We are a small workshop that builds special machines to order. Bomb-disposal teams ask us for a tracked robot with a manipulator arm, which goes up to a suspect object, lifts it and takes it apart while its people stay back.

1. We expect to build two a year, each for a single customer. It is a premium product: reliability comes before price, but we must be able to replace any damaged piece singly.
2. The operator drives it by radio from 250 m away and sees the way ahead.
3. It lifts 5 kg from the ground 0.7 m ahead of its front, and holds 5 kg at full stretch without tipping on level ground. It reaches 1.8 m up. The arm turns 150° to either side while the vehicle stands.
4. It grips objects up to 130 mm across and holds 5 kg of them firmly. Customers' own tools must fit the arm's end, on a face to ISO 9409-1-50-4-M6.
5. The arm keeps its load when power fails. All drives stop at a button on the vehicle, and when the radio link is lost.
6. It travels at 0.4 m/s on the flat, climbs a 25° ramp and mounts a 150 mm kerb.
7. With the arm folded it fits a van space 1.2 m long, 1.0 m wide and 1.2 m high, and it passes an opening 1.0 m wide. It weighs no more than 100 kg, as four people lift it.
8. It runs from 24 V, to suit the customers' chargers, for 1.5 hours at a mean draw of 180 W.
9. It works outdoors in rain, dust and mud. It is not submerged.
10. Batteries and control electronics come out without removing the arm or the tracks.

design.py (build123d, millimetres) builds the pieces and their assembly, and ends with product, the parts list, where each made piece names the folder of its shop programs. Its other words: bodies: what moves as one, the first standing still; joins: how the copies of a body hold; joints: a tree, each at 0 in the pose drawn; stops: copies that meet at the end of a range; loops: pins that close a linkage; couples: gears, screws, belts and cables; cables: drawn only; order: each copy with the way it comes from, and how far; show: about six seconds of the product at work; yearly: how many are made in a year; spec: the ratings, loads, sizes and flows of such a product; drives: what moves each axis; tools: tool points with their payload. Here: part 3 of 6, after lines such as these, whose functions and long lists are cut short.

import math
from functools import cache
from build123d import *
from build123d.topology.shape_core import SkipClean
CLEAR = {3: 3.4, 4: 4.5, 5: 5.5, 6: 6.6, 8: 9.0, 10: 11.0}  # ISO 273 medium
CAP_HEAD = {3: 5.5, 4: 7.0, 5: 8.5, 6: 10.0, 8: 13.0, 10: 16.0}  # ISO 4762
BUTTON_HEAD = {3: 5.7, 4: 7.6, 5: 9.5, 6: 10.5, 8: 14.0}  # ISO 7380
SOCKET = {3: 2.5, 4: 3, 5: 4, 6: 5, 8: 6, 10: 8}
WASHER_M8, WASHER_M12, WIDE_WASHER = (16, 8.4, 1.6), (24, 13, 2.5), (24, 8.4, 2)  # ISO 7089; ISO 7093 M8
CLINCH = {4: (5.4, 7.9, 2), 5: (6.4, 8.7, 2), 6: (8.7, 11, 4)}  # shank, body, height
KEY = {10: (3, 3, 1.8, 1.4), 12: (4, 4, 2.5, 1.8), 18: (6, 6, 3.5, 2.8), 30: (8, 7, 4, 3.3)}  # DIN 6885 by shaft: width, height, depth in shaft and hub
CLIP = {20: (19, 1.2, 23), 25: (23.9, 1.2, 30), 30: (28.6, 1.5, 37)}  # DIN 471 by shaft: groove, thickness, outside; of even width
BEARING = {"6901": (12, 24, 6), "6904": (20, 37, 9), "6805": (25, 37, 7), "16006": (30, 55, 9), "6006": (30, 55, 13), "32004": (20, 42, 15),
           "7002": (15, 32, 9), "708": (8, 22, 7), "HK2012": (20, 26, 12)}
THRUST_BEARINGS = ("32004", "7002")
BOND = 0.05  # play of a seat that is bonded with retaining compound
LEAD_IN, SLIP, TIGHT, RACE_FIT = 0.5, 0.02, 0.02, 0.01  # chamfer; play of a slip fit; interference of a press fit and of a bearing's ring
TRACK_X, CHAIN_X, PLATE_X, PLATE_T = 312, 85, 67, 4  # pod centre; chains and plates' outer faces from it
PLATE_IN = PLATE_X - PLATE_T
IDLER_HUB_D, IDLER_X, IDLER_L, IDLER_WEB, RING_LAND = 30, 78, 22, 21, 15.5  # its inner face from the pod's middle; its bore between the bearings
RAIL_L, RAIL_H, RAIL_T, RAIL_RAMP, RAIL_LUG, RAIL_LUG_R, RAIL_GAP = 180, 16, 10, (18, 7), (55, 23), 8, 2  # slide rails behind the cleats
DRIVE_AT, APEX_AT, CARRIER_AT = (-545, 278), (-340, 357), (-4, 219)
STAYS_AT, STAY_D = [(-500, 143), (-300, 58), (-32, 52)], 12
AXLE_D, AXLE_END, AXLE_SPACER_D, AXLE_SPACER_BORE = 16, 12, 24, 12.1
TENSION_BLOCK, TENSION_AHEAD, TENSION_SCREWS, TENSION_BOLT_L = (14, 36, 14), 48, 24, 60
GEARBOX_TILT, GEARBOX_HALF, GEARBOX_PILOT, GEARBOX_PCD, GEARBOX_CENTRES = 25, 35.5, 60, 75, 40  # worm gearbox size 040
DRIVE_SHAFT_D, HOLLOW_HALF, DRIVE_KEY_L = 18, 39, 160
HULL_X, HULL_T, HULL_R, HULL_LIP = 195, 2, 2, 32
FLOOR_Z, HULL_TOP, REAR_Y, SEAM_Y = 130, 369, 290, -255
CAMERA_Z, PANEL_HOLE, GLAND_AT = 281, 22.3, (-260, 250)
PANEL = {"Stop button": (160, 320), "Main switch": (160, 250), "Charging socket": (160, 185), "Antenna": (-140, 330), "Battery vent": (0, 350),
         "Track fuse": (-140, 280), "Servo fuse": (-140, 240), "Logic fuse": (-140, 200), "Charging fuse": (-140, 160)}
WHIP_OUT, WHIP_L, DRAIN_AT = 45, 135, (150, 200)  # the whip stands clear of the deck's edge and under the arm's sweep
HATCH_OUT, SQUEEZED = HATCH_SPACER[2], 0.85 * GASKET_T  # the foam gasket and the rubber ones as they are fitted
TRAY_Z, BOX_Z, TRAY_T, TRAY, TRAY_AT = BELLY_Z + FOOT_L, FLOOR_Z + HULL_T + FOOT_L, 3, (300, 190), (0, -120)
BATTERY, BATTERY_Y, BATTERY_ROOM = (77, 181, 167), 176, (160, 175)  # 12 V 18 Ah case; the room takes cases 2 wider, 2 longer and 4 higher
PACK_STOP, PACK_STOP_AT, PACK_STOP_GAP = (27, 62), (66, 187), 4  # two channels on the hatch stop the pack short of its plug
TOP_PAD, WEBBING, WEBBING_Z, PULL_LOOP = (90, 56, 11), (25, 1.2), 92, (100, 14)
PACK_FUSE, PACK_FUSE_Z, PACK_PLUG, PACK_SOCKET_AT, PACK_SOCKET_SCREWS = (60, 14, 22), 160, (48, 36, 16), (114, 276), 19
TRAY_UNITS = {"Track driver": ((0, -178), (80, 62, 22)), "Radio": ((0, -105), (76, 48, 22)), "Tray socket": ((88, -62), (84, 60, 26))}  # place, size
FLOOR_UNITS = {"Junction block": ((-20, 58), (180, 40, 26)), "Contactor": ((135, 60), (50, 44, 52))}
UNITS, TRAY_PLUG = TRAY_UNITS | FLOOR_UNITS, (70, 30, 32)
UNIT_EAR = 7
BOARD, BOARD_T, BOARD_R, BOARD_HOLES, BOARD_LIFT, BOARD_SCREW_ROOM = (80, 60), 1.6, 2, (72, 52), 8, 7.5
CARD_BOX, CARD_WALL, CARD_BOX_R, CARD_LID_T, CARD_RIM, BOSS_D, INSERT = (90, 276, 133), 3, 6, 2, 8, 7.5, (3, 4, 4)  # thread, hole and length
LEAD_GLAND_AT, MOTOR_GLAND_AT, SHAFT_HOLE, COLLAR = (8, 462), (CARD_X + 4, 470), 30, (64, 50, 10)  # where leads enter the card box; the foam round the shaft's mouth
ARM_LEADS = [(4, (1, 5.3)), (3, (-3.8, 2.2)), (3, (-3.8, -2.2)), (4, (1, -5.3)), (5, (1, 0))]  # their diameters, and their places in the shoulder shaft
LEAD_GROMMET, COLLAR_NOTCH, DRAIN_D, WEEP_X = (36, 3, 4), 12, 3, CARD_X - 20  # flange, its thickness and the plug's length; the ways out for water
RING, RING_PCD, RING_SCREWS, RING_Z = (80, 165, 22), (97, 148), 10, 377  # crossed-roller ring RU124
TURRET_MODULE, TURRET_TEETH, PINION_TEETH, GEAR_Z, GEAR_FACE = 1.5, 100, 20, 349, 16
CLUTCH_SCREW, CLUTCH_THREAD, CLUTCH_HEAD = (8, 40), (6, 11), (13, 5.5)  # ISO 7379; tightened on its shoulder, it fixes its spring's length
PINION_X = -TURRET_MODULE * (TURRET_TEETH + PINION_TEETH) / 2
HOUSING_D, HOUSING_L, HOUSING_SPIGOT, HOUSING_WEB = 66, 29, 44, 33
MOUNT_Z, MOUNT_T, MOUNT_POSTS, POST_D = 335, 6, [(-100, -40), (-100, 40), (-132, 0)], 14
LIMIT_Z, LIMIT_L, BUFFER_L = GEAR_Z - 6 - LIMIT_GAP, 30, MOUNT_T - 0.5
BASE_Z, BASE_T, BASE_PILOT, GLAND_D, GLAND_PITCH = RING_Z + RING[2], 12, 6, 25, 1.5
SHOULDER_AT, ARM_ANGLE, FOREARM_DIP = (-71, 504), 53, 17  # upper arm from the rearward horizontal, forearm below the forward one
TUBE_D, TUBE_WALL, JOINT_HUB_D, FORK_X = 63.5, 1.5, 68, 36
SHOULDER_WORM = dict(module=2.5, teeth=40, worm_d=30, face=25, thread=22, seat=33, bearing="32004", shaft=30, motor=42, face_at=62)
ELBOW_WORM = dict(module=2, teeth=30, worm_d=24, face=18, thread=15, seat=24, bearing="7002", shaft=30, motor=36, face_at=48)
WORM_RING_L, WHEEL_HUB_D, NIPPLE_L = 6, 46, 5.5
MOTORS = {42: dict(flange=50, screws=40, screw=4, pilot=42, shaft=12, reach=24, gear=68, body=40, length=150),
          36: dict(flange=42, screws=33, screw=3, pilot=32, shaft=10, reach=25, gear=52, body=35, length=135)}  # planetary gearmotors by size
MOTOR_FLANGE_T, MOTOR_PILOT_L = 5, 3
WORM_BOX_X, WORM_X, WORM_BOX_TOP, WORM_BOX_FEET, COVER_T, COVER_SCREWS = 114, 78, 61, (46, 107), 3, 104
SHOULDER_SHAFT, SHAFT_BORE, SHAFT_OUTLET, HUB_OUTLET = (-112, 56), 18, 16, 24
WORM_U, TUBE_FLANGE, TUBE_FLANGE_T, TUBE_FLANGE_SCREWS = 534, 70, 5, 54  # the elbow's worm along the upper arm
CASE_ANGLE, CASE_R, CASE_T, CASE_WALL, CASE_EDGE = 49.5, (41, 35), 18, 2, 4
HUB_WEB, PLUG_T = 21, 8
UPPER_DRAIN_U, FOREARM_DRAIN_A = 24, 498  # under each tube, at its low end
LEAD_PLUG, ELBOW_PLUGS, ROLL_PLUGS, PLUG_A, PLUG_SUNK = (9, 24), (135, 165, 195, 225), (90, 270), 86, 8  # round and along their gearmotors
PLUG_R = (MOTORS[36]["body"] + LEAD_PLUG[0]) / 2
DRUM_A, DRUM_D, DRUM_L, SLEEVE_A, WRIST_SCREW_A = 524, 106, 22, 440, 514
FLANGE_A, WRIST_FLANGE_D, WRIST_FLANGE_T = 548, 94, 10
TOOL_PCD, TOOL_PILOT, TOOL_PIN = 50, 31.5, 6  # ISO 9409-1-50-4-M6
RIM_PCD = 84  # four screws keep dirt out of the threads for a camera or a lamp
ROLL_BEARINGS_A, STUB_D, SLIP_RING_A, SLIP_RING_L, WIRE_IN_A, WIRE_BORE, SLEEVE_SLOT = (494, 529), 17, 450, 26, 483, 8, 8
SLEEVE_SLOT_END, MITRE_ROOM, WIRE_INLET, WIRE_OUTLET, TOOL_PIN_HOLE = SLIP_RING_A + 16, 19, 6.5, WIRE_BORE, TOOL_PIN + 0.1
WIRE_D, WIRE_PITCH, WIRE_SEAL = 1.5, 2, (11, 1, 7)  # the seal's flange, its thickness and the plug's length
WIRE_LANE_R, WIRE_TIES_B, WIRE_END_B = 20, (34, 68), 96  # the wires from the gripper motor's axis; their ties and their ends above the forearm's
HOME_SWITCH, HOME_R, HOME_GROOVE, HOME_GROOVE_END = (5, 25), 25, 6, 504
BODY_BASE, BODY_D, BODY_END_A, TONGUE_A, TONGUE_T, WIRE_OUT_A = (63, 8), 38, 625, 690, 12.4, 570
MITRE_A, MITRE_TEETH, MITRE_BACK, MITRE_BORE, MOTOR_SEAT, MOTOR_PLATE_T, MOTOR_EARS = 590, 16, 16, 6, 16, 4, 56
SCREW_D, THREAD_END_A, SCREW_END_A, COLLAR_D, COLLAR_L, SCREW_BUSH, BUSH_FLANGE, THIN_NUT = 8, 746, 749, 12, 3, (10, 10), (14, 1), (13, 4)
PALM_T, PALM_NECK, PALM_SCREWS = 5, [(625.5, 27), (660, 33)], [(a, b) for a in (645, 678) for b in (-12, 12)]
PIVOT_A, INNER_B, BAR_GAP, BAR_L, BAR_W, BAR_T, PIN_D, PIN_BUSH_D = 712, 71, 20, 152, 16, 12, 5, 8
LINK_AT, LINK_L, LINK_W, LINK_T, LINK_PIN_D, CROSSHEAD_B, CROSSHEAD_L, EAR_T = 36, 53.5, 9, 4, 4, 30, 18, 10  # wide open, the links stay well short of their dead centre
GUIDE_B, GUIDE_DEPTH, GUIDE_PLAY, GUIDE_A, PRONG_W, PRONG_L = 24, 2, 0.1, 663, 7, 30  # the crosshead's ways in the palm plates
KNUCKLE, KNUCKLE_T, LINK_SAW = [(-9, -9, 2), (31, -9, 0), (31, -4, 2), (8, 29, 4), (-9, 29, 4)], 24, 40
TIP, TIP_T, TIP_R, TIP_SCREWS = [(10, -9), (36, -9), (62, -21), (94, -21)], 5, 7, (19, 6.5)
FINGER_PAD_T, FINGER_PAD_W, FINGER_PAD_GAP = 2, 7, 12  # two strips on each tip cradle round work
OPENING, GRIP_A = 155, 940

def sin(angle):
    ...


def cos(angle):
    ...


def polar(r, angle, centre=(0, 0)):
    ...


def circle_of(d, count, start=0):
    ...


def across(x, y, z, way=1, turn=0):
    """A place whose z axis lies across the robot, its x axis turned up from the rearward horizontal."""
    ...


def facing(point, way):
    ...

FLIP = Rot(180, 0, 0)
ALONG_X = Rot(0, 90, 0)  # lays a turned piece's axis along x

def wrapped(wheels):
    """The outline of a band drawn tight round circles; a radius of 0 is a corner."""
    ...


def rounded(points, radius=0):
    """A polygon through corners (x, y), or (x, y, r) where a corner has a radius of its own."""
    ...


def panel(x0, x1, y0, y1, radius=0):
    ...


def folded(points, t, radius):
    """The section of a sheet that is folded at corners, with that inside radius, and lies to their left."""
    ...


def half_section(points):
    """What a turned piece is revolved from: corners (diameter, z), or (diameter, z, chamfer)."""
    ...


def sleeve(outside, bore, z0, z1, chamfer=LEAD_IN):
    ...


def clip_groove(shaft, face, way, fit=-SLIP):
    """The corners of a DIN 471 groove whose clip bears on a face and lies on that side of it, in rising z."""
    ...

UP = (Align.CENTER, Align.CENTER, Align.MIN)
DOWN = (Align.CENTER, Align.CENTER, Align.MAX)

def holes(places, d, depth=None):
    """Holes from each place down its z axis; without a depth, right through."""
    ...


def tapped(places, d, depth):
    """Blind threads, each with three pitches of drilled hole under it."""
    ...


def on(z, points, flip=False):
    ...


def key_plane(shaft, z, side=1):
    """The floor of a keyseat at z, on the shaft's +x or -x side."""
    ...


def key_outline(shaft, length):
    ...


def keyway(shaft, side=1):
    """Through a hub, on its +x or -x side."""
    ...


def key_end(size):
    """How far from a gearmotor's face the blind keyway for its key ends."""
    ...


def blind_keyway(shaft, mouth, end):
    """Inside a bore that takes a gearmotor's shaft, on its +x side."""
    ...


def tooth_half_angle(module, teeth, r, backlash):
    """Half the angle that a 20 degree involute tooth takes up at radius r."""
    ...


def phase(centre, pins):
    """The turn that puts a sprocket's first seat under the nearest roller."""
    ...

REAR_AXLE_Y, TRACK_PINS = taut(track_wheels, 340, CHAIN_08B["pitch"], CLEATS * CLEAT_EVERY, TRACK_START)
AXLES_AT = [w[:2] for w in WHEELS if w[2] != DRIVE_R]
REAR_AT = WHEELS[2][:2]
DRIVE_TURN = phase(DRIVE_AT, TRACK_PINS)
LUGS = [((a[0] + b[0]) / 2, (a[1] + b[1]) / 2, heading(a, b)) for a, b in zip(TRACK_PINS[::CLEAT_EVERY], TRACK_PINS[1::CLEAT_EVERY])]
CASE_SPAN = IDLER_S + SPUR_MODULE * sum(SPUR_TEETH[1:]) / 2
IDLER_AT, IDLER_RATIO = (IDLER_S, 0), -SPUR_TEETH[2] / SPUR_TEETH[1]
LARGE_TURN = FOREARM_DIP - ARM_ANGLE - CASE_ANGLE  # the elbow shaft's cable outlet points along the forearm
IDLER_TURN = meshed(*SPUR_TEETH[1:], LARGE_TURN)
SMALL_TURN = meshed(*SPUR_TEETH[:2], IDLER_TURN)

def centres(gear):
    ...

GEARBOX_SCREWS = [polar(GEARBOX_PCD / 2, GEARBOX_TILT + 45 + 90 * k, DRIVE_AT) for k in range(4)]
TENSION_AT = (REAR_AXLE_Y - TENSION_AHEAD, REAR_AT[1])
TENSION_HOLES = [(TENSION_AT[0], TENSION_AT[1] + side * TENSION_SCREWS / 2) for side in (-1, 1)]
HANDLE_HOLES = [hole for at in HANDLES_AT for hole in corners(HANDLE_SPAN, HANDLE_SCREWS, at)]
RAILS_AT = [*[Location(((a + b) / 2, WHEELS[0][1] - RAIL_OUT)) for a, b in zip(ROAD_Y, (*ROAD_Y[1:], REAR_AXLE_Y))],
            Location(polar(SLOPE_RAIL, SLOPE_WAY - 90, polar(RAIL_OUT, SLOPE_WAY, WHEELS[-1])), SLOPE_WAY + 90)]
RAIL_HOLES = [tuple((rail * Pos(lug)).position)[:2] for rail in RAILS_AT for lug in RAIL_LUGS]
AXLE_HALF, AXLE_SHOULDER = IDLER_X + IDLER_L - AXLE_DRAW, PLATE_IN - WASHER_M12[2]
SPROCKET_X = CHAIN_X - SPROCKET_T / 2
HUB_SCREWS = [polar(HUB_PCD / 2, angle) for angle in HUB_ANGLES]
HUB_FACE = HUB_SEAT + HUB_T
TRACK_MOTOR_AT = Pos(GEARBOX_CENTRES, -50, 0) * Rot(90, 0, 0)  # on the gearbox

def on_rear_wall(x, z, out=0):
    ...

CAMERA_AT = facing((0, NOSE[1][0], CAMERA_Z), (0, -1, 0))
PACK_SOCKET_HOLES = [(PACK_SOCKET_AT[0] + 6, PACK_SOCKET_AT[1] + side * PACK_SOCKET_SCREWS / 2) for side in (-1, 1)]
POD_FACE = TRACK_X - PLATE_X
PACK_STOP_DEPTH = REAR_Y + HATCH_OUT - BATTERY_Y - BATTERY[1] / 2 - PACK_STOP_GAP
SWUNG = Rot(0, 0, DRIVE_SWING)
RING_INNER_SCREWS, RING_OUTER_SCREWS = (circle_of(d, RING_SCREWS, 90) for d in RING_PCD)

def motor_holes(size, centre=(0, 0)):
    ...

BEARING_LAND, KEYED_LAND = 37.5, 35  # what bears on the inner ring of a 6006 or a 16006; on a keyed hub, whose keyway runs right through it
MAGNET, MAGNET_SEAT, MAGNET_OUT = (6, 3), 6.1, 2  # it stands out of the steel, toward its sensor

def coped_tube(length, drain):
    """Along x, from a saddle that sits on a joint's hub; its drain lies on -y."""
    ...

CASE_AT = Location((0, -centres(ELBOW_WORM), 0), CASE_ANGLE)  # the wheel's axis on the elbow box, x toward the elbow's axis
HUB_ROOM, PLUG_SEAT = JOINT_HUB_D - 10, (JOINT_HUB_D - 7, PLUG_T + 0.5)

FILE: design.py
def make_elbow_hub():
    """A cup, keyed by its floor. Its bore and the plug's seat are finished in line after the tube is welded on."""
    d, half, (mouth, depth) = ELBOW_WORM["shaft"], FORK_X - 1, PLUG_SEAT
    with BuildPart() as hub:
        revolve(half_section([(mouth, -half, LEAD_IN), (JOINT_HUB_D, -half, LEAD_IN), (JOINT_HUB_D, half, LEAD_IN), (KEYED_LAND, half),
                              (KEYED_LAND, FORK_X), (d, FORK_X, LEAD_IN), (d, half - HUB_WEB, LEAD_IN), (HUB_ROOM, half - HUB_WEB),
                              (HUB_ROOM, depth - half), (mouth, depth - half)]))
        for side in (1, -1):
            keyway(d, side)
        holes([ALONG_X], HUB_OUTLET, JOINT_HUB_D)
    return hub.part


def make_hub_plug():
    """Pressed into the hub and bonded to the shaft."""
    d, half, rim = ELBOW_WORM["shaft"] + BOND, FORK_X - 1, PLUG_SEAT[0] + 4 * TIGHT
    with BuildPart() as plug:
        revolve(half_section([(d, -FORK_X), (BEARING_LAND, -FORK_X), (BEARING_LAND, -half), (rim, -half), (rim, PLUG_T - half, LEAD_IN), (d, PLUG_T - half, LEAD_IN)]))
    return plug.part


WRIST_SCREWS = [Plane((0, 0, WRIST_SCREW_A), z_dir=(cos(angle), sin(angle), 0)).offset(TUBE_D / 2).location for angle in (45, 135, 225, 315)]


def make_forearm_tube():
    with BuildPart() as tube:
        add(coped_tube(DRUM_A, FOREARM_DRAIN_A))
        holes([ALONG_X * at for at in WRIST_SCREWS], CLEAR[4], 3 * TUBE_WALL)
    return tube.part


# ================================================================ wrist: z runs along the forearm, y is up
RECESS_A = FLANGE_A - WRIST_FLANGE_T - 1


def make_wrist_housing():
    _, outside, width = BEARING["6805"]
    spigot, front, recess, race = TUBE_D - 2 * TUBE_WALL - 0.2, DRUM_A + DRUM_L, RECESS_A, outside - RACE_FIT
    with BuildPart() as housing:
        revolve(half_section([(outside + 0.1, SLEEVE_A, LEAD_IN), (spigot - 3, SLEEVE_A, 1), (spigot - 3, DRUM_A - 34), (spigot, DRUM_A - 30), (spigot, DRUM_A),
                              (DRUM_D, DRUM_A, 1.5), (DRUM_D, front, 1), (WRIST_FLANGE_D + 2, front), (WRIST_FLANGE_D + 2, recess),
                              (race, recess, LEAD_IN), (race, ROLL_BEARINGS_A[1]), (outside - 4, ROLL_BEARINGS_A[1]),
                              (outside - 4, ROLL_BEARINGS_A[0] + width), (race, ROLL_BEARINGS_A[0] + width), (race, ROLL_BEARINGS_A[0]),
                              (outside + 0.1, ROLL_BEARINGS_A[0] - 1)]))
        extrude(Plane.XZ * panel(-SLEEVE_SLOT / 2, SLEEVE_SLOT / 2, SLEEVE_A - 10, SLEEVE_SLOT_END, SLEEVE_SLOT / 2), -TUBE_D, mode=Mode.SUBTRACT)
        extrude(Plane.XZ.offset(HOME_R - HOME_GROOVE / 2) * panel(-HOME_GROOVE / 2, HOME_GROOVE / 2, SLEEVE_A - 10, HOME_GROOVE_END, HOME_GROOVE / 2), TUBE_D,
                mode=Mode.SUBTRACT)
        holes(on(recess, [(0, -HOME_R)]), HOME_SWITCH[0] + 2 * BOND, recess - HOME_GROOVE_END + HOME_GROOVE)
        tapped(on(SLEEVE_A, motor_holes(36), True), 3, 8.5)
        tapped([at * Pos(0, 0, (spigot - TUBE_D) / 2) for at in WRIST_SCREWS], 4, 8)
    return housing.part


TOOL_SCREWS, TOOL_PIN_AT, RIM_SCREWS = circle_of(TOOL_PCD, 4, 45), (0, TOOL_PCD / 2), circle_of(RIM_PCD, 4)
STUB_END, STUB_KEYWAY_END, PILOT_FLOOR_A = SLEEVE_A + MOTOR_PILOT_L + 2, SLEEVE_A + key_end(36), FLANGE_A - 4


def make_wrist_flange():
    d, _, width = BEARING["6805"]
    back, shoulder, step, motor = FLANGE_A - WRIST_FLANGE_T, ROLL_BEARINGS_A[1] + width, ROLL_BEARINGS_A[0] - 4, MOTORS[36]
    floor, stub = SLEEVE_A + motor["reach"] + 2, STUB_D - 2 * SLIP
    with BuildPart() as flange:
        revolve(half_section([(0, floor), (motor["shaft"], floor), (motor["shaft"], STUB_END, LEAD_IN), (stub, STUB_END, LEAD_IN), (stub, step),
                              (d - SLIP, step, LEAD_IN), *clip_groove(d, ROLL_BEARINGS_A[0], -1), (d - SLIP, shoulder), (d + 3.5, shoulder),
                              (d + 3.5, back), (WRIST_FLANGE_D, back), (WRIST_FLANGE_D, FLANGE_A, LEAD_IN), (TOOL_PILOT, FLANGE_A, LEAD_IN),
                              (TOOL_PILOT, PILOT_FLOOR_A), (WIRE_BORE, PILOT_FLOOR_A), (WIRE_BORE, WIRE_IN_A - 5), (0, WIRE_IN_A - 5)]))
        blind_keyway(motor["shaft"], STUB_END, STUB_KEYWAY_END)
        holes(on(FLANGE_A, [(0, -HOME_R)]), MAGNET_SEAT, WRIST_FLANGE_T)
        holes([Pos(0, 0, WIRE_IN_A) * Rot(0, -90, 0) * FLIP], WIRE_INLET, STUB_D)
        holes(on(FLANGE_A, TOOL_SCREWS), 6, WRIST_FLANGE_T)
        holes(on(FLANGE_A, RIM_SCREWS), 3, WRIST_FLANGE_T)
        holes(on(FLANGE_A, [TOOL_PIN_AT]), TOOL_PIN - TIGHT, WRIST_FLANGE_T)
    return flange.part


# ================================================================ gripper
SCREW_BEARING_A = MITRE_A + MITRE_BACK + COLLAR_L
MOTOR_EARS_A = [MITRE_A + side * MOTOR_EARS / 2 for side in (-1, 1)]


def make_gripper_body():
    """z runs along the forearm, y is up."""
    _, outside, width = BEARING["708"]
    base, pilot, seat_end = FLANGE_A + BODY_BASE[1], TOOL_PILOT - 2 * SLIP, SCREW_BEARING_A + width
    with BuildPart() as body:
        revolve(half_section([(outside + 0.1, FLANGE_A - 3.5, LEAD_IN), (pilot, FLANGE_A - 3.5, LEAD_IN), (pilot, FLANGE_A), (BODY_BASE[0], FLANGE_A),
                              (BODY_BASE[0], base, LEAD_IN), (BODY_D, base), (BODY_D, TONGUE_A), (SCREW_BUSH[0] - TIGHT, TONGUE_A),
                              (SCREW_BUSH[0] - TIGHT, TONGUE_A - SCREW_BUSH[1]), (SCREW_D + 1, TONGUE_A - SCREW_BUSH[1]), (SCREW_D + 1, seat_end + 1),
                              (outside - 5, seat_end + 1), (outside - 5, seat_end), (outside - RACE_FIT, seat_end), (outside - RACE_FIT, SCREW_BEARING_A),
                              (outside + 0.1, SCREW_BEARING_A - 1)]))
        for side in (-1, 1):
            extrude(Plane.YZ.offset(side * TONGUE_T / 2) * panel(-BODY_D, BODY_D, BODY_END_A, TONGUE_A), side * BODY_D, mode=Mode.SUBTRACT)
        extrude(Plane.XZ.offset(-MOTOR_SEAT) * panel(-BODY_D, BODY_D, base, TONGUE_A), -BODY_D, mode=Mode.SUBTRACT)
        extrude(Plane.XZ.offset(MOTOR_SEAT) * panel(-BODY_D, BODY_D, BODY_END_A, TONGUE_A), BODY_D, mode=Mode.SUBTRACT)
        holes([facing((0, MOTOR_SEAT, MITRE_A), (0, 1, 0))], MITRE_ROOM, MOTOR_SEAT)
        holes([facing((0, MOTOR_SEAT, MOTOR_EARS_A[0]), (0, 1, 0))], 3, MOTOR_SEAT)
        tapped([facing((0, MOTOR_SEAT, MOTOR_EARS_A[1] + 1), (0, 1, 0))], 3, 6)
        holes([facing((BODY_D / 2, 0, WIRE_OUT_A), (1, 0, 0))], WIRE_OUTLET, BODY_D / 2)
        holes([Pos(0, b, a) * ALONG_X for a, b in PALM_SCREWS], 4)
        holes(on(base, TOOL_SCREWS), CLEAR[6], BODY_BASE[1])
        holes(on(base, [TOOL_PIN_AT]), TOOL_PIN_HOLE, BODY_BASE[1])
    return body.part


GRIP_MOTOR_SCREWS, GRIP_PILOT, GRIP_PILOT_HOLE = circle_of(26, 4, 45), 16, 16.1
EAR_HOLES = [(-MOTOR_EARS / 2, 0), (MOTOR_EARS / 2 + 1, 0)]


def make_gripper_motor_plate():
    with BuildPart() as plate:
        extrude(wrapped([(*EAR_HOLES[0], 5), (0, 0, 18), (*EAR_HOLES[1], 5), (0, 0, 18)]), MOTOR_PLATE_T)
        holes([(0, 0)], GRIP_PILOT_HOLE)
        holes(EAR_HOLES, CLEAR[3])
        with Locations(*on(0, GRIP_MOTOR_SCREWS, True)):
            CounterSinkHole(CLEAR[3] / 2, 3.4, counter_sink_angle=90)
    return plate.part


THRUST_NUT_A, SCREW_JOURNAL = TONGUE_A + BUSH_FLANGE[1] + 0.05, SCREW_D + 0.005  # k5
THREAD_START_A = TONGUE_A - 2
FLAT = 0.5  # on the mitre gears' shafts


def make_lead_screw():
    """Its collar takes the grip to the bearing. One nut on it takes the push of opening to the bush's flange, the other is the open stop."""
    start, collar, end, seat_end = MITRE_A + 6.5, MITRE_A + MITRE_BACK, MITRE_BORE - 2 * SLIP, SCREW_BEARING_A + BEARING["708"][2]
    with BuildPart() as screw:
        revolve(half_section([(0, start), (end, start, LEAD_IN), (end, collar), (COLLAR_D, collar), (COLLAR_D, SCREW_BEARING_A),
                              (SCREW_JOURNAL, SCREW_BEARING_A), (SCREW_JOURNAL, seat_end), (SCREW_D, seat_end + 1),
                              (SCREW_D, THREAD_END_A - 1), (end, THREAD_END_A), (end, SCREW_END_A, LEAD_IN), (0, SCREW_END_A)]))
        extrude(Plane.YZ.offset(MITRE_BORE / 2 - FLAT) * panel(-5, 5, start, collar), 2, mode=Mode.SUBTRACT)
    return screw.part


def make_screw_bush():
    with BuildPart() as bush:
        revolve(half_section([(SCREW_D + 0.04, -SCREW_BUSH[1], 0.2), (SCREW_BUSH[0], -SCREW_BUSH[1], 0.2), (SCREW_BUSH[0], 0), (BUSH_FLANGE[0], 0), BUSH_FLANGE,
                              (SCREW_D + 0.04, BUSH_FLANGE[1], 0.2)]))
    return bush.part


PIVOTS = [(PIVOT_A, side * b) for side in (1, -1) for b in (INNER_B, INNER_B + BAR_GAP)]


PALM_PIN_HOLE = PIN_D + BOND


PALM_FRONT, WAY_B = PIVOT_A + 9, (MOTOR_SEAT + 0.5, GUIDE_B + GUIDE_PLAY / 2)


def palm_way():
    """What the crosshead and its two prongs slide in."""
    r = (WAY_B[1] - WAY_B[0]) / 2
    half = [(PALM_FRONT + 10, WAY_B[1], 0), (GUIDE_A, WAY_B[1], r), (GUIDE_A, WAY_B[0], r), (TONGUE_A, WAY_B[0], 0)]
    return rounded([*half, *[(a, -b, r) for a, b, r in half[::-1]]])


def make_palm_plate():
    """x runs along the forearm; z = 0 is its inner face."""
    front, wing = PALM_FRONT, INNER_B + BAR_GAP + 9
    half = [(*PALM_NECK[0], 2), (*PALM_NECK[1], 6), (PIVOT_A - 5, wing, 8), (front, wing, 8)]
    with BuildPart() as palm:
        extrude(rounded([*half, *[(a, -b, r) for a, b, r in half[::-1]]]), PALM_T)
        extrude(panel(front - 14, front + 14, -8, 8, 8), PALM_T, mode=Mode.SUBTRACT)  # lets the oil can at the screw
        extrude(palm_way(), GUIDE_DEPTH, mode=Mode.SUBTRACT)
        holes(PALM_SCREWS, CLEAR[4])
        holes(PIVOTS, PALM_PIN_HOLE)
    return palm.part


def make_outer_bar():
    with BuildPart() as bar:
        extrude(panel(-BAR_W / 2, BAR_L + BAR_W / 2, -BAR_W / 2, BAR_W / 2, BAR_W / 2), BAR_T / 2, both=True)
        holes([(0, 0), (BAR_L, 0)], PIN_BUSH_D - TIGHT)
    return bar.part


LINK_SLOT, LINK_EYE = LINK_T + 0.2, LINK_PIN_D + 0.05
LINK_SAW_AT = (LINK_AT, LINK_W / 2 + 0.7 - LINK_SAW / 2)


def make_inner_bar():
    with BuildPart() as bar:
        add(make_outer_bar())
        with Locations(LINK_SAW_AT):
            Cylinder(LINK_SAW / 2, LINK_SLOT, mode=Mode.SUBTRACT)
        holes([(LINK_AT, 0)], LINK_PIN_D - TIGHT)
    return bar.part


def make_finger_link():
    with BuildPart() as link:
        extrude(panel(-LINK_W / 2, LINK_L + LINK_W / 2, -LINK_W / 2, LINK_W / 2, LINK_W / 2), LINK_T / 2, both=True)
        holes([(0, 0), (LINK_L, 0)], LINK_EYE)
    return link.part


CROSSHEAD_BACK, CROSSHEAD_FORK = 6, CROSSHEAD_B - LINK_W / 2 - 1


CROSSHEAD_T, CROSSHEAD_FRONT = TONGUE_T + 2 * (GUIDE_DEPTH - GUIDE_PLAY), CROSSHEAD_L - CROSSHEAD_BACK


def make_crosshead():
    """x = 0 at its pins. Its prongs straddle the body's tongue and stay in the palm plates' ways over the whole stroke."""
    inner, back = GUIDE_B - PRONG_W, -CROSSHEAD_BACK
    half = [(back, inner, 4.5), (back - PRONG_L, inner, 1), (back - PRONG_L, GUIDE_B, 1), (back, GUIDE_B, 4.5), (back, CROSSHEAD_B + CROSSHEAD_BACK, 5.5),
            (CROSSHEAD_BACK, CROSSHEAD_B + CROSSHEAD_BACK, 5.5), (CROSSHEAD_FRONT, GUIDE_B - 3, 4)]
    with BuildPart() as head:
        extrude(rounded([*half, *[(a, -b, r) for a, b, r in half[::-1]]]), CROSSHEAD_T / 2, both=True)
        for side in (-1, 1):
            for face in (-1, 1):
                extrude(Plane.XY.offset(face * EAR_T / 2) * panel(-50, 20, side * GUIDE_B, side * 50), face * CROSSHEAD_T, mode=Mode.SUBTRACT)
            extrude(panel(-20, 20, side * CROSSHEAD_FORK, side * 50), LINK_SLOT / 2, both=True, mode=Mode.SUBTRACT)
        holes([(0, -CROSSHEAD_B), (0, CROSSHEAD_B)], LINK_PIN_D - TIGHT)
        holes([ALONG_X], SCREW_D)
    return head.part


KNUCKLE_FORK = BAR_W / 2 + 1.5
TIP_HOLES = [facing((TIP_SCREWS[0], TIP[0][1], side * TIP_SCREWS[1]), (0, -1, 0)) for side in (-1, 1)]


def make_knuckle():
    """About its inner pin."""
    with BuildPart() as knuckle:
        extrude(rounded(KNUCKLE), KNUCKLE_T / 2, both=True)
        extrude(panel(-20, KNUCKLE_FORK, -20, 40), TONGUE_T / 2, both=True, mode=Mode.SUBTRACT)
        holes([(0, 0), (0, BAR_GAP)], PIN_D - TIGHT)
        tapped(TIP_HOLES, 4, 9)
    return knuckle.part


def make_fingertip():
    with BuildPart() as tip:
        extrude(folded(TIP[::-1], TIP_T, TIP_R), KNUCKLE_T / 2, both=True)
        holes([at * Pos(0, 0, TIP_T) for at in TIP_HOLES], CLEAR[4], TIP_T)
    return tip.part


def make_finger_pad():
    with BuildPart() as pad:
        Box(FINGER_PAD_W, KNUCKLE_T, FINGER_PAD_T, align=UP)
    return pad.part


def crosshead_at(swing):
    """Where the crosshead's pins lie when the bars have swung outward by that angle."""
    a, b = polar(LINK_AT, swing, (PIVOT_A, INNER_B))
    return a - math.sqrt(LINK_L**2 - (b - CROSSHEAD_B) ** 2)


TIP_B = INNER_B + TIP[-1][1] - TIP_T
CROSSHEAD_A = crosshead_at(0)

GRIP_RANGE = [round(crosshead_at(math.degrees(math.asin((half - TIP_B) / BAR_L))) - CROSSHEAD_A, 2) for half in (FINGER_PAD_T + 0.05, OPENING / 2)]
STOP_NUT_A = CROSSHEAD_A + GRIP_RANGE[1] + CROSSHEAD_FRONT


def d_bore(d, z0, z1, mode):
    with BuildSketch(Plane.XY.offset(z0)) as section:
        Circle(d / 2)
        add(panel(d / 2 - FLAT, d, -d, d), mode=Mode.SUBTRACT)
    extrude(section.sketch, z1 - z0, mode=mode)


def make_mitre_gear():
    """Module 1; the apex of its cones is the origin, a tooth lies on +x."""
    r, virtual, toe = MITRE_TEETH / 2, MITRE_TEETH / cos(45), 0.69
    back_cone = lambda height: (r + height * cos(45), r - height * sin(45))

    def outline(z):
        points = []
        for k in range(MITRE_TEETH):
            for side in (-1, 1):
                for height in (-1.25, -0.6, 0, 0.5, 1)[::-side]:
                    half = tooth_half_angle(1, virtual, virtual / 2 + height, 0.15) / cos(45)
                    points.append(polar(back_cone(height)[0] * z / back_cone(height)[1], 360 * k / MITRE_TEETH + side * half))
        return Pos(0, 0, z) * rounded(points)

    (root_r, root_z), (tip_r, tip_z) = back_cone(-1.25), back_cone(1.1)
    with BuildPart() as gear:
        loft([outline(4.5), outline(9.5)], ruled=True)
        revolve(half_section([(0, toe * root_z), (2 * toe * root_r - 0.4, toe * root_z), (2 * toe * tip_r, toe * tip_z), (2 * tip_r, tip_z), (13, 9.4), (0, 9.4)]),
                mode=Mode.INTERSECT)
        revolve(half_section([(0, 9.4), (13, 9.4), (13, MITRE_BACK, LEAD_IN), (0, MITRE_BACK)]))
        d_bore(MITRE_BORE, 0, MITRE_BACK, Mode.SUBTRACT)
    return gear.part


GRIP_MOTOR_B = MOTOR_SEAT + MOTOR_PLATE_T
GRIP_GEARHEAD_L, GRIP_MOTOR_L = 56, 112


def make_gripper_gearhead():
    """z runs from its face toward its motor."""
    with BuildPart() as head:
        revolve(half_section([(MITRE_BORE + 0.2, -2), (GRIP_PILOT, -2), (GRIP_PILOT, 0), (32, 0, LEAD_IN), (32, GRIP_GEARHEAD_L, 1), (0, GRIP_GEARHEAD_L), (0, 10),
                              (MITRE_BORE + 0.2, 10)]))
        holes(on(0, GRIP_MOTOR_SCREWS, True), 3, 6)
    return head.part


def make_gripper_motor():
    """Its shaft's end and two terminal tags stand on its cap, which has four cooling slots."""
    cap = GRIP_MOTOR_L - 3
    with BuildPart() as motor:
        revolve(half_section([(0, GRIP_GEARHEAD_L), (28, GRIP_GEARHEAD_L), (28, cap - 19), (31, cap - 19), (31, cap, 1.5), (12, cap), (12, GRIP_MOTOR_L),
                              (3, GRIP_MOTOR_L), (3, GRIP_MOTOR_L + 9, 0.3), (0, GRIP_MOTOR_L + 9)]))
        with Locations((0, 0, cap)):
            with PolarLocations(11, 2, 90):
                Box(0.8, 4, 6, align=UP)
            with PolarLocations(10.5, 4, 45):
                Box(3, 7, 2, align=DOWN, mode=Mode.SUBTRACT)
    return motor.part


def make_gripper_motor_shaft():
    with BuildPart() as shaft:
        d_bore(MITRE_BORE - SLIP, 6.5, MITRE_BACK, Mode.ADD)
        revolve(half_section([(0, MITRE_BACK), (MITRE_BORE, MITRE_BACK), (MITRE_BORE, GRIP_MOTOR_B + 9.9), (0, GRIP_MOTOR_B + 9.9)]))
    return shaft.part


# ================================================================ bought units and standard parts
def make_gearmotor(size, pilot=None, length=None):
    """Its face is z = 0, and it lies toward +z."""
    m = MOTORS[size]
    pilot, length = (pilot or m["pilot"]) - 2 * SLIP, length or m["length"]
    with BuildPart() as motor:
        with BuildSketch():
            RectangleRounded(m["flange"], m["flange"], (m["flange"] - m["screws"]) / 2)
        extrude(amount=MOTOR_FLANGE_T)
        holes(motor_holes(size), CLEAR[m["screw"]])
        revolve(half_section([(0, -MOTOR_PILOT_L), (pilot, -MOTOR_PILOT_L, 0.3), (pilot, 0), (size, 0), (size, m["gear"], 1), (m["body"], m["gear"]),
                              (m["body"], length - 18), (m["body"] - 6, length - 18), (m["body"] - 6, length, 1), (0, length)]))
        holes([Pos(0, 0, 12)], m["shaft"] + 0.2, 20)
        if size == 36:
            holes([Pos(0, 0, length)], LEAD_PLUG[0], PLUG_SUNK)  # its socket
    return motor.part


def make_gearmotor_shaft(size):
    """With its key, on +x."""
    d, reach = MOTORS[size]["shaft"], MOTORS[size]["reach"]
    with BuildPart() as shaft:
        revolve(sleeve(d - SLIP, 0, -reach, 11.9))
        extrude(key_plane(d, -reach / 2 - 2) * key_outline(d, reach - 7), KEY[d][1])
    return shaft.part


def make_slewing_outer_ring():
    with BuildPart() as ring:
        revolve(sleeve(RING[1], 125, 0, RING[2]))
        holes(RING_OUTER_SCREWS, CLEAR[5])
        holes(on(RING[2], RING_OUTER_SCREWS), 9.5, 5.4)
    return ring.part


def make_slewing_inner_ring():
    with BuildPart() as ring:
        revolve(sleeve(124.8, RING[0], 0, RING[2]))
        holes(RING_INNER_SCREWS, CLEAR[5])
    return ring.part


def make_ring(outside, bore, length, chamfer=0.2):
    with BuildPart() as ring:
        revolve(sleeve(outside, bore, 0, length, chamfer))
    return ring.part


def raceway(number):
    """Its diameter on each face; a worm's bearings take thrust on a cone."""
    bore, outside, _ = BEARING[number]
    return [bore + share * (outside - bore) for share in ((0.6, 0.28) if number in THRUST_BEARINGS else (0.32, 0.32))]


def make_inner_ring(number):
    (bore, _, width), (near, far) = BEARING[number], raceway(number)
    with BuildPart() as ring:
        revolve(half_section([(near, 0, 0.2), (far, width, 0.2), (bore, width, 0.2), (bore, 0, 0.2)]))
    return ring.part


def make_outer_ring(number):
    (_, outside, width), (near, far), gap = BEARING[number], raceway(number), 0.1 if number in THRUST_BEARINGS else 0.6
    with BuildPart() as ring:
        revolve(half_section([(outside, 0, 0.3), (outside, width, 0.3), (far + gap, width, 0.3), (near + gap, 0, 0.3)]))
    return ring.part


def make_needle_bearing():
    bore, outside, width = BEARING["HK2012"]
    return make_ring(outside, bore + 0.04, width, 0.4)


SLIP_RING_D, SLIP_ROTOR_D, LEAD_R = BEARING["6805"][1], 26, 24.5


def make_slip_ring_stator():
    with BuildPart() as stator:
        revolve(sleeve(SLIP_RING_D - 0.1, SLIP_ROTOR_D + 0.2, 0, SLIP_RING_L))
        extrude(Plane.XY.offset(2) * panel(0.1 - SLEEVE_SLOT / 2, SLEEVE_SLOT / 2 - 0.1, 16, LEAD_R + 3), 10)  # lead outlet and torque lug
    return stator.part


def shank(d, length):
    return [(0, -length), (d, -length, min(0.12 * d, 0.6)), (d, 0)]


def hex_socket(across_flats, top, depth):
    with BuildSketch(Plane.XY.offset(top)) as socket:
        RegularPolygon(across_flats / 2, 6, major_radius=False)
    extrude(socket.sketch, -depth, mode=Mode.SUBTRACT)


@cache
def make_cap_screw(d, length):
    with BuildPart() as screw:
        revolve(half_section([*shank(d, length), (CAP_HEAD[d], 0), (CAP_HEAD[d], d, 0.08 * d), (0, d)]))
        hex_socket(SOCKET[d], d, 0.55 * d)
    return screw.part


@cache
def make_button_screw(d, length):
    head, height = BUTTON_HEAD[d], 0.55 * d
    with BuildPart() as screw:
        revolve(half_section([*shank(d, length), (head, 0), (head, 0.15 * height), (0.9 * head, 0.4 * height), (0.7 * head, 0.75 * height),
                              (0.45 * head, height), (0, height)]))
        hex_socket(0.6 * d, height, 0.6 * height)
    return screw.part


def make_countersunk_screw(d, length):
    with BuildPart() as screw:
        revolve(half_section([*shank(d, length)[:2], (d, -0.62 * d), (2.24 * d, 0), (0, 0)]))
        hex_socket(0.65 * d, 0, 0.45 * d)
    return screw.part


def make_shoulder_screw():
    (d, length), (thread_d, thread_l), (head, height) = CLUTCH_SCREW, CLUTCH_THREAD, CLUTCH_HEAD
    with BuildPart() as screw:
        revolve(half_section([*shank(thread_d, length + thread_l)[:2], (thread_d, -length), (d - SLIP, -length), (d - SLIP, 0), (head, 0), (head, height, LEAD_IN),
                              (0, height)]))
        hex_socket(4, height, 3.3)
    return screw.part


def make_nut(d, across_flats, height):
    with BuildPart() as nut:
        with BuildSketch():
            RegularPolygon(across_flats / 2, 6, major_radius=False)
            Circle(d / 2, mode=Mode.SUBTRACT)
        extrude(amount=height)
    return nut.part


def make_hex_bolt(d, length, across_flats, height):
    with BuildPart() as bolt:
        with BuildSketch():
            RegularPolygon(across_flats / 2, 6, major_radius=False)
        extrude(amount=height)
        revolve(half_section([*shank(d, length), (0, 0)]))
    return bolt.part


def make_clinch_nut(d):
    neck, body, height = CLINCH[d]
    with BuildPart() as nut:
        revolve(half_section([(d, -0.9), (neck, -0.9), (neck, 0), (body, 0), (body, height), (d, height)]))
    return nut.part


def make_tube(outside, bore, length):
    with BuildPart() as tube:
        revolve(half_section([(bore, 0), (outside, 0), (outside, length), (bore, length)]))
    return tube.part


def make_pin(d, length):
    return make_ring(d, 0, length, 0.1 * d)


def make_key(shaft, length):
    with BuildPart() as key:
        extrude(key_outline(shaft, length), KEY[shaft][1])
    return key.part


def make_square_key(shaft, length):
    with BuildPart() as key:
        Box(length, *KEY[shaft][:2], align=UP)
    return key.part


def make_clip(groove, t, outside, gap):
    with BuildPart() as clip:
        revolve(half_section([(groove, 0), (outside, 0), (outside, t), (groove, t)]))
        extrude(panel(0, outside, -gap / 2, gap / 2), t, mode=Mode.SUBTRACT)
    return clip.part


def make_circlip(shaft):
    return make_clip(*CLIP[shaft], 3)


def make_gland():
    with BuildPart() as gland:
        revolve(half_section([(9.5, -8), (16, -8), (16, 0), (15.2, 0), (15.2, 5.5), (21.3, 5.5), (21.3, 25, 3), (9.5, 25)]))
        add(make_nut(15.2, 19, 3.5))
    return gland.part


def make_split_gland():
    """Opens in two halves, and closes round leads whose plugs have passed its hole."""
    with BuildPart() as gland:
        revolve(half_section([(10, -9), (GLAND_D, -9, LEAD_IN), (GLAND_D, 0), (28, 0), (28, 18, 3), (10, 18)]))
        add(make_nut(GLAND_D, 30, 5))
    return gland.part


def make_insert():
    d, outside, length = INSERT
    with BuildPart() as insert:
        revolve(sleeve(outside, d, -length, 0, 0))
    return insert.part


def make_mouth_bush():
    """Its flange lies on a hollow shaft's end."""
    with BuildPart() as bush:
        revolve(half_section([(SHAFT_BORE - 2.5, -8), (SHAFT_BORE + 0.04, -8, 0.4), (SHAFT_BORE + 0.04, 0), (SHAFT_BORE + 4, 0), (SHAFT_BORE + 4, 1.5),
                              (SHAFT_BORE - 2.5, 1.5, 1)]))
    return bush.part


def lead_seal(hole, sizes, leads):
    """A rubber plug that grips its leads as its hole squeezes it; its flange lies on the hole's mouth."""
    (flange, t, length), plug = sizes, hole + 1
    with BuildPart() as seal:
        revolve(half_section([(0, -length), (plug, -length, 0.8), (plug, 0), (flange, 0), (flange, t), (0, t)]))
        for d, at in leads:
            holes([at], d)
    return seal.part


def make_lead_grommet():
    return lead_seal(SHAFT_HOLE, LEAD_GROMMET, ARM_LEADS)


def make_wire_seal():
    return lead_seal(WIRE_BORE, WIRE_SEAL, [(WIRE_D, (0, k * WIRE_PITCH)) for k in (-1, 0, 1)])


def make_lead_plug():
    """One half of a pair."""
    return make_ring(LEAD_PLUG[0], 0, LEAD_PLUG[1], 1)


def make_plug_tie(angles):
    """Round a gearmotor and the plugs that lie along it."""
    def loop(out):
        wheels = []
        for angle, following in zip(angles, angles[1:] + angles[:1]):
            wheels += [(*polar(PLUG_R, angle), LEAD_PLUG[0] / 2 + out), *[(0, 0, MOTORS[36]["body"] / 2 + out)] * ((following - angle) % 360 > 90)]
        return wrapped(wheels)

    with BuildPart() as tie:
        extrude(loop(1.2) - loop(0), 4, both=True)
    return tie.part


WIRE_LANES = {k * WIRE_PITCH: polar(WIRE_LANE_R, 112 + 8 * k) for k in (-1, 0, 1)}  # ahead of the gripper motor's axis, and aside


def make_wire_tie():
    """Round the gripper's gearhead and the sleeved wires that lie along it."""
    def loop(out):
        return wrapped([*[(*lane, WIRE_D / 2 + 0.3 + out) for lane in WIRE_LANES.values()], (0, 0, 16 + out)])

    with BuildPart() as tie:
        extrude(loop(1.2) - loop(0), 2, both=True)
    return tie.part


def make_nipple():
    """DIN 71412 A."""
    with BuildPart() as nipple:
        revolve(half_section([*shank(6, NIPPLE_L), (5, 0), (5, 6), (6.5, 7.5), (4.5, 10), (0, 10)]))
        add(make_nut(4, 7, 3))
    return nipple.part


def make_panel_part(front, behind=34):
    """Goes through a 22.3 hole; front: its corners (diameter, height) outside the wall."""
    with BuildPart() as part:
        revolve(half_section([(0, -behind), (20, -behind, 1), (20, -12), (22, -12), (22, 0), *front]))
    return part.part


def make_camera():
    return make_panel_part([(32, 0), (32, 2.5, 1), (20, 2.5), (20, 0.5), (0, 0.5)], 32)


def make_antenna():
    """Its whip points up the wall."""
    with BuildPart() as antenna:
        add(make_panel_part([(28, 0), (28, 4), (16, 4), (16, WHIP_OUT + 8, 2), (0, WHIP_OUT + 8)], 20))
        with Locations(Pos(0, 0, WHIP_OUT) * Rot(90, 0, 0)):
            Cone(6, 4, WHIP_L, align=UP)
    return antenna.part


def make_fuse_holder():
    return make_panel_part([(28, 0), (28, 4), (22, 4), (22, 16, 2), (0, 16)])


def make_o_ring(bore, cord):
    with BuildPart() as ring:
        Torus((bore + cord) / 2, cord / 2)
    return ring.part


BATTERY_POSTS = [(13 - BATTERY[0] / 2, side * (BATTERY[1] / 2 - 14), BATTERY[2] - 4) for side in (-1, 1)]
BATTERY_POST_D, BOOT_BORE, POST_LEAD = 12, 11.6, 3.5  # the lead leaves under the post's top


def make_battery():
    with BuildPart() as battery:
        Box(*BATTERY, align=UP)
        chamfer(battery.edges(), 2)
        with Locations(*on(BATTERY[2], [post[:2] for post in BATTERY_POSTS])):
            Box(26, 28, 12, align=DOWN, mode=Mode.SUBTRACT)
        with Locations(*BATTERY_POSTS):
            Cylinder(BATTERY_POST_D / 2, 8, align=DOWN)
    return battery.part


def make_post_boot():
    """Over a post with its lug and bolt; the lead leaves toward +y."""
    with BuildPart() as boot:
        revolve(half_section([(BOOT_BORE, -8), (20, -8), (20, 8, 2), (0, 8), (0, 0), (BOOT_BORE, 0)]))
        holes([facing((0, 10, -POST_LEAD), (0, 1, 0))], 6.4, 10)
    return boot.part


def make_pack_strap():
    """Binds the two batteries; its loop lies toward the hatch."""
    (width, t), (x, y), (loop, rise) = WEBBING, (BATTERY[0], BATTERY[1] / 2), PULL_LOOP
    bight = lambda out: rounded([(-loop / 2 - out, y, 0), (loop / 2 + out, y, 0), (loop / 2 - 8 + out, y + rise + out), (8 - loop / 2 - out, y + rise + out)], 5 + out)
    with BuildPart() as strap:
        extrude(panel(-x - t, x + t, -y - t, y + t, 2 + t), width / 2, both=True)
        extrude(bight(t) - bight(0), width / 2, both=True)
        extrude(panel(-x, x, -y, y, 2), width / 2, both=True, mode=Mode.SUBTRACT)
    return strap.part


def make_block(length, width, height):
    with BuildPart() as block:
        extrude(panel(-length / 2, length / 2, -width / 2, width / 2, 3), height)
    return block.part


def make_pack_socket():
    """Its keyed mouth lies toward -x."""
    with BuildPart() as socket:
        add(make_block(*PACK_PLUG))
        holes([(x - PACK_SOCKET_AT[0], z - PACK_SOCKET_AT[1]) for x, z in PACK_SOCKET_HOLES], CLEAR[3])
    return socket.part


def make_unit(name):
    """A boxed unit with two ears, and a terminal strip along each long side."""
    length, width, height = UNITS[name][1]
    with BuildPart() as unit:
        extrude(panel(-length / 2 - 2 * UNIT_EAR, length / 2 + 2 * UNIT_EAR, -10, 10, 5), 3)
        extrude(panel(-length / 2, length / 2, -width / 2, width / 2, 3), height - 8)
        with Locations(*[(0, side * (width / 2 - 7), height - 8) for side in (-1, 1)]):
            Box(length - 8, 12, 8, align=UP)
        holes([(side * (length / 2 + UNIT_EAR), 0) for side in (-1, 1)], CLEAR[4])
    return unit.part


def make_buffer():
    with BuildPart() as buffer:
        revolve(half_section([*shank(6, BUFFER_L), (10, 0), (10, 7, 1), (0, 7)]))
    return buffer.part


def make_limit_switch():
    with BuildPart() as switch:
        revolve(sleeve(8, 0, -LIMIT_L, 0))
    return switch.part


# ================================================================ where each copy lies
PODS = (TRACK_X, -TRACK_X)  # left, right
FACES = [(pod, way) for pod in PODS for way in (1, -1)]
SHOULDER = across(0, *SHOULDER_AT)
ARM = across(0, *SHOULDER_AT, 1, ARM_ANGLE)  # x along the upper arm
ARM_KEYED = ARM * Rot(0, 0, 180)
BOX = ARM * Pos(WORM_U, 0, 0)
CASE = BOX * CASE_AT
CASE_SIDES = [CASE, CASE * FLIP]
WHEEL_KEYED = CASE * Rot(0, 0, SMALL_TURN)
ELBOW_KEYED = CASE * Location((CASE_SPAN, 0, 0), LARGE_TURN)
IDLER_TURNED = CASE * Location((*IDLER_AT, 0), IDLER_TURN)
HAND = across(*ELBOW_KEYED.position, -1, 180 + FOREARM_DIP)  # x along the forearm, y up
WRIST = HAND * ALONG_X  # z along the forearm, y up
FINGERS = [HAND, HAND * FLIP]
KNUCKLES = [finger * Pos(PIVOT_A + BAR_L, INNER_B) for finger in FINGERS]
BARS = [finger * Pos(PIVOT_A, b) for b in (INNER_B, INNER_B + BAR_GAP) for finger in FINGERS]
LINK_ENDS = [(CROSSHEAD_A, CROSSHEAD_B), (PIVOT_A + LINK_AT, INNER_B)]
MOTOR_PLATE = HAND * Pos(MITRE_A, MOTOR_SEAT) * Rot(-90, 0, 0)
MITRE = WRIST * Pos(0, 0, MITRE_A) * Rot(-90, 0, 0) * Rot(0, 0, 180 / MITRE_TEETH)
PINION_LINE = SWUNG * Pos(PINION_X, 0, MOUNT_Z - HOUSING_L)
PINION = PINION_LINE * Rot(0, 0, 180 / PINION_TEETH)
WORM_LINES = {"Shoulder": SHOULDER * Pos(0, -centres(SHOULDER_WORM), -WORM_X) * ALONG_X, "Elbow": BOX * Rot(0, -90, 0)}
WORM_TURNS = {"Shoulder": 90 - (ARM_ANGLE - 90) * SHOULDER_WORM["teeth"], "Elbow": 270 - (CASE_ANGLE + SMALL_TURN - 90) * ELBOW_WORM["teeth"]}
WORM_SETS = {"Shoulder": SHOULDER_WORM, "Elbow": ELBOW_WORM}
ROLL_MOTOR = WRIST * Pos(0, 0, SLEEVE_A) * FLIP
PLUG_SETS = {"Elbow": (WORM_LINES["Elbow"] * Pos(0, 0, ELBOW_WORM["face_at"] + PLUG_A), ELBOW_PLUGS), "Roll": (ROLL_MOTOR * Pos(0, 0, PLUG_A), ROLL_PLUGS)}
PLUG_PAIRS = [at * Pos(polar(PLUG_R, angle)) for at, angles in PLUG_SETS.values() for angle in angles]
TURRET_MOTOR = PINION_LINE * FLIP
BOARD_Z = TRAY_Z - TRAY_T + BOARD_LIFT
PANEL_AT = [CAMERA_AT, *[on_rear_wall(*at) for at in PANEL.values()], Pos(*DRAIN_AT, FLOOR_Z) * FLIP]
PACK = Pos(0, BATTERY_Y, BOX_Z)
BATTERIES = [PACK * Location((side * BATTERY[0] / 2, 0, 0), turn) for side, turn in ((1, 180), (-1, 0))]  # their posts lie outward
PACK_STOPS = [on_rear_wall(side * PACK_STOP_AT[0], PACK_STOP_AT[1], HATCH_OUT - PACK_STOP_DEPTH) for side in (1, -1)]
PACK_SOCKET = on_rear_wall(*PACK_SOCKET_AT, -HULL_T) * FLIP
UNIT_Z = dict.fromkeys(TRAY_UNITS, TRAY_Z) | dict.fromkeys(FLOOR_UNITS, FLOOR_Z + HULL_T)
GLANDS = [across(way * HULL_X, *GLAND_AT, way) for way in (1, -1)]


def both_faces(out, points, turn=0):
    """On both faces of both pods, that far from the pod's middle and facing outward."""
    return [across(pod + way * out, y, z, way, turn) for pod, way in FACES for y, z in points]


def inner_faces(out, points, way=1):
    """That far from the robot's middle on both sides, facing outward."""
    return [across(side * out, y, z, side * way) for side in (1, -1) for y, z in points]


def swung(places):
    return [SWUNG * at for at in places]


def cleat_places(out, points=((0, 0),)):
    return [Plane((pod, y, z), x_dir=(1, 0, 0), z_dir=(0, sin(turn), -cos(turn))).location * Pos(*at, out)
            for pod in PODS for y, z, turn in LUGS for at in points]


SMALL_AXLES = [at for at in AXLES_AT if at != REAR_AT]
IDLER_HUBS = both_faces(IDLER_X, SMALL_AXLES) + both_faces(IDLER_X, [REAR_AT])
IDLER_BEARINGS = [hub * Pos(0, 0, z) for hub in IDLER_HUBS for z in (0, IDLER_L - BEARING["6901"][2])]
GEARBOXES = [across(pod, *DRIVE_AT, 1, GEARBOX_TILT) for pod in PODS]
DRIVE_SHAFTS = [across(pod, *DRIVE_AT, 1, DRIVE_TURN) for pod in PODS]
TENSION_BOLTS = [facing((pod + way * (PLATE_X + TENSION_BLOCK[2] / 2), REAR_AXLE_Y - AXLE_SPACER_D / 2 - TENSION_BOLT_L, REAR_AT[1]), (0, -1, 0)) for pod, way in FACES]

AT = {
    # running gear
    "Outer plate": [across(TRACK_X + PLATE_IN, 0, 0), across(-TRACK_X - PLATE_X, 0, 0)],
    "Inner plate": [across(POD_FACE, 0, 0), across(-POD_FACE - PLATE_T, 0, 0)],
    "Axle": [across(pod, *at) for pod in PODS for at in AXLES_AT],
    "Plate washer": both_faces(AXLE_SHOULDER, AXLES_AT),
    "Axle spacer": both_faces(PLATE_X, AXLES_AT),
    "Axle washer": both_faces(IDLER_X + IDLER_L, AXLES_AT),
    "Axle screw, thread lock": both_faces(IDLER_X + IDLER_L + WASHER_M8[2], AXLES_AT),
    "Idler bearing inner ring": IDLER_BEARINGS,
    "Idler bearing outer ring": IDLER_BEARINGS,
    "Idler sleeve": [hub * Pos(0, 0, BEARING["6901"][2]) for hub in IDLER_HUBS],
    "Idler": [across(pod + way * IDLER_X, *at, way, phase(at, TRACK_PINS)) for pod, way in FACES for at in SMALL_AXLES],
    "Rear idler": both_faces(IDLER_X, [REAR_AT], phase(REAR_AT, TRACK_PINS)),
    "Stay": [across(pod, *at) for pod in PODS for at in STAYS_AT],
    "Stay screw, thread lock": both_faces(PLATE_X, STAYS_AT),
    "Slide rail": [across(pod + way * (PLATE_IN - RAIL_T / 2), 0, 0) * rail for pod, way in FACES for rail in RAILS_AT],
    "Rail screw, thread lock": both_faces(PLATE_X, RAIL_HOLES),
    "Rail nut": [at * FLIP for at in both_faces(PLATE_IN - RAIL_T, RAIL_HOLES)],
    "Tension block": both_faces(PLATE_X, [TENSION_AT]),
    "Plate nut": [at * FLIP for at in both_faces(PLATE_IN, TENSION_HOLES) + inner_faces(TRACK_X + PLATE_IN, HANDLE_HOLES)],
    "Tension block screw": both_faces(PLATE_X + TENSION_BLOCK[2], TENSION_HOLES),
    "Tension screw": TENSION_BOLTS,
    "Tension nut": [facing((at.position.X, TENSION_AT[0] - TENSION_BLOCK[0] / 2, REAR_AT[1]), (0, -1, 0)) for at in TENSION_BOLTS],
    "Track gearbox": GEARBOXES,
    "Track gearbox cap": [at * facing((GEARBOX_CENTRES - 4, 50, 0), (0, 1, 0)) for at in GEARBOXES],
    "Track motor": [at * TRACK_MOTOR_AT for at in GEARBOXES],
    "Track gearbox output": DRIVE_SHAFTS,
    "Drive flange": both_faces(0, [DRIVE_AT], GEARBOX_TILT),
    "Gearbox screw": both_faces(PLATE_X, GEARBOX_SCREWS),
    "Drive shaft": DRIVE_SHAFTS,
    "Drive key": [at * key_plane(DRIVE_SHAFT_D, 0).location for at in DRIVE_SHAFTS],
    "Sprocket hub": both_faces(0, [DRIVE_AT], DRIVE_TURN),
    "Drive sprocket": both_faces(SPROCKET_X, [DRIVE_AT], DRIVE_TURN),
    "Sprocket screw, thread lock": [at * Pos(hole) for at in both_faces(HUB_FACE, [DRIVE_AT], DRIVE_TURN) for hole in HUB_SCREWS],
    "Hub washer": both_faces(HUB_FACE, [DRIVE_AT]),
    "Hub screw, thread lock": both_faces(HUB_FACE + 2, [DRIVE_AT]),
    "Left chain": [across(pod + CHAIN_X, 0, 0) for pod in PODS],
    "Right chain": [across(pod - CHAIN_X, 0, 0) for pod in PODS],
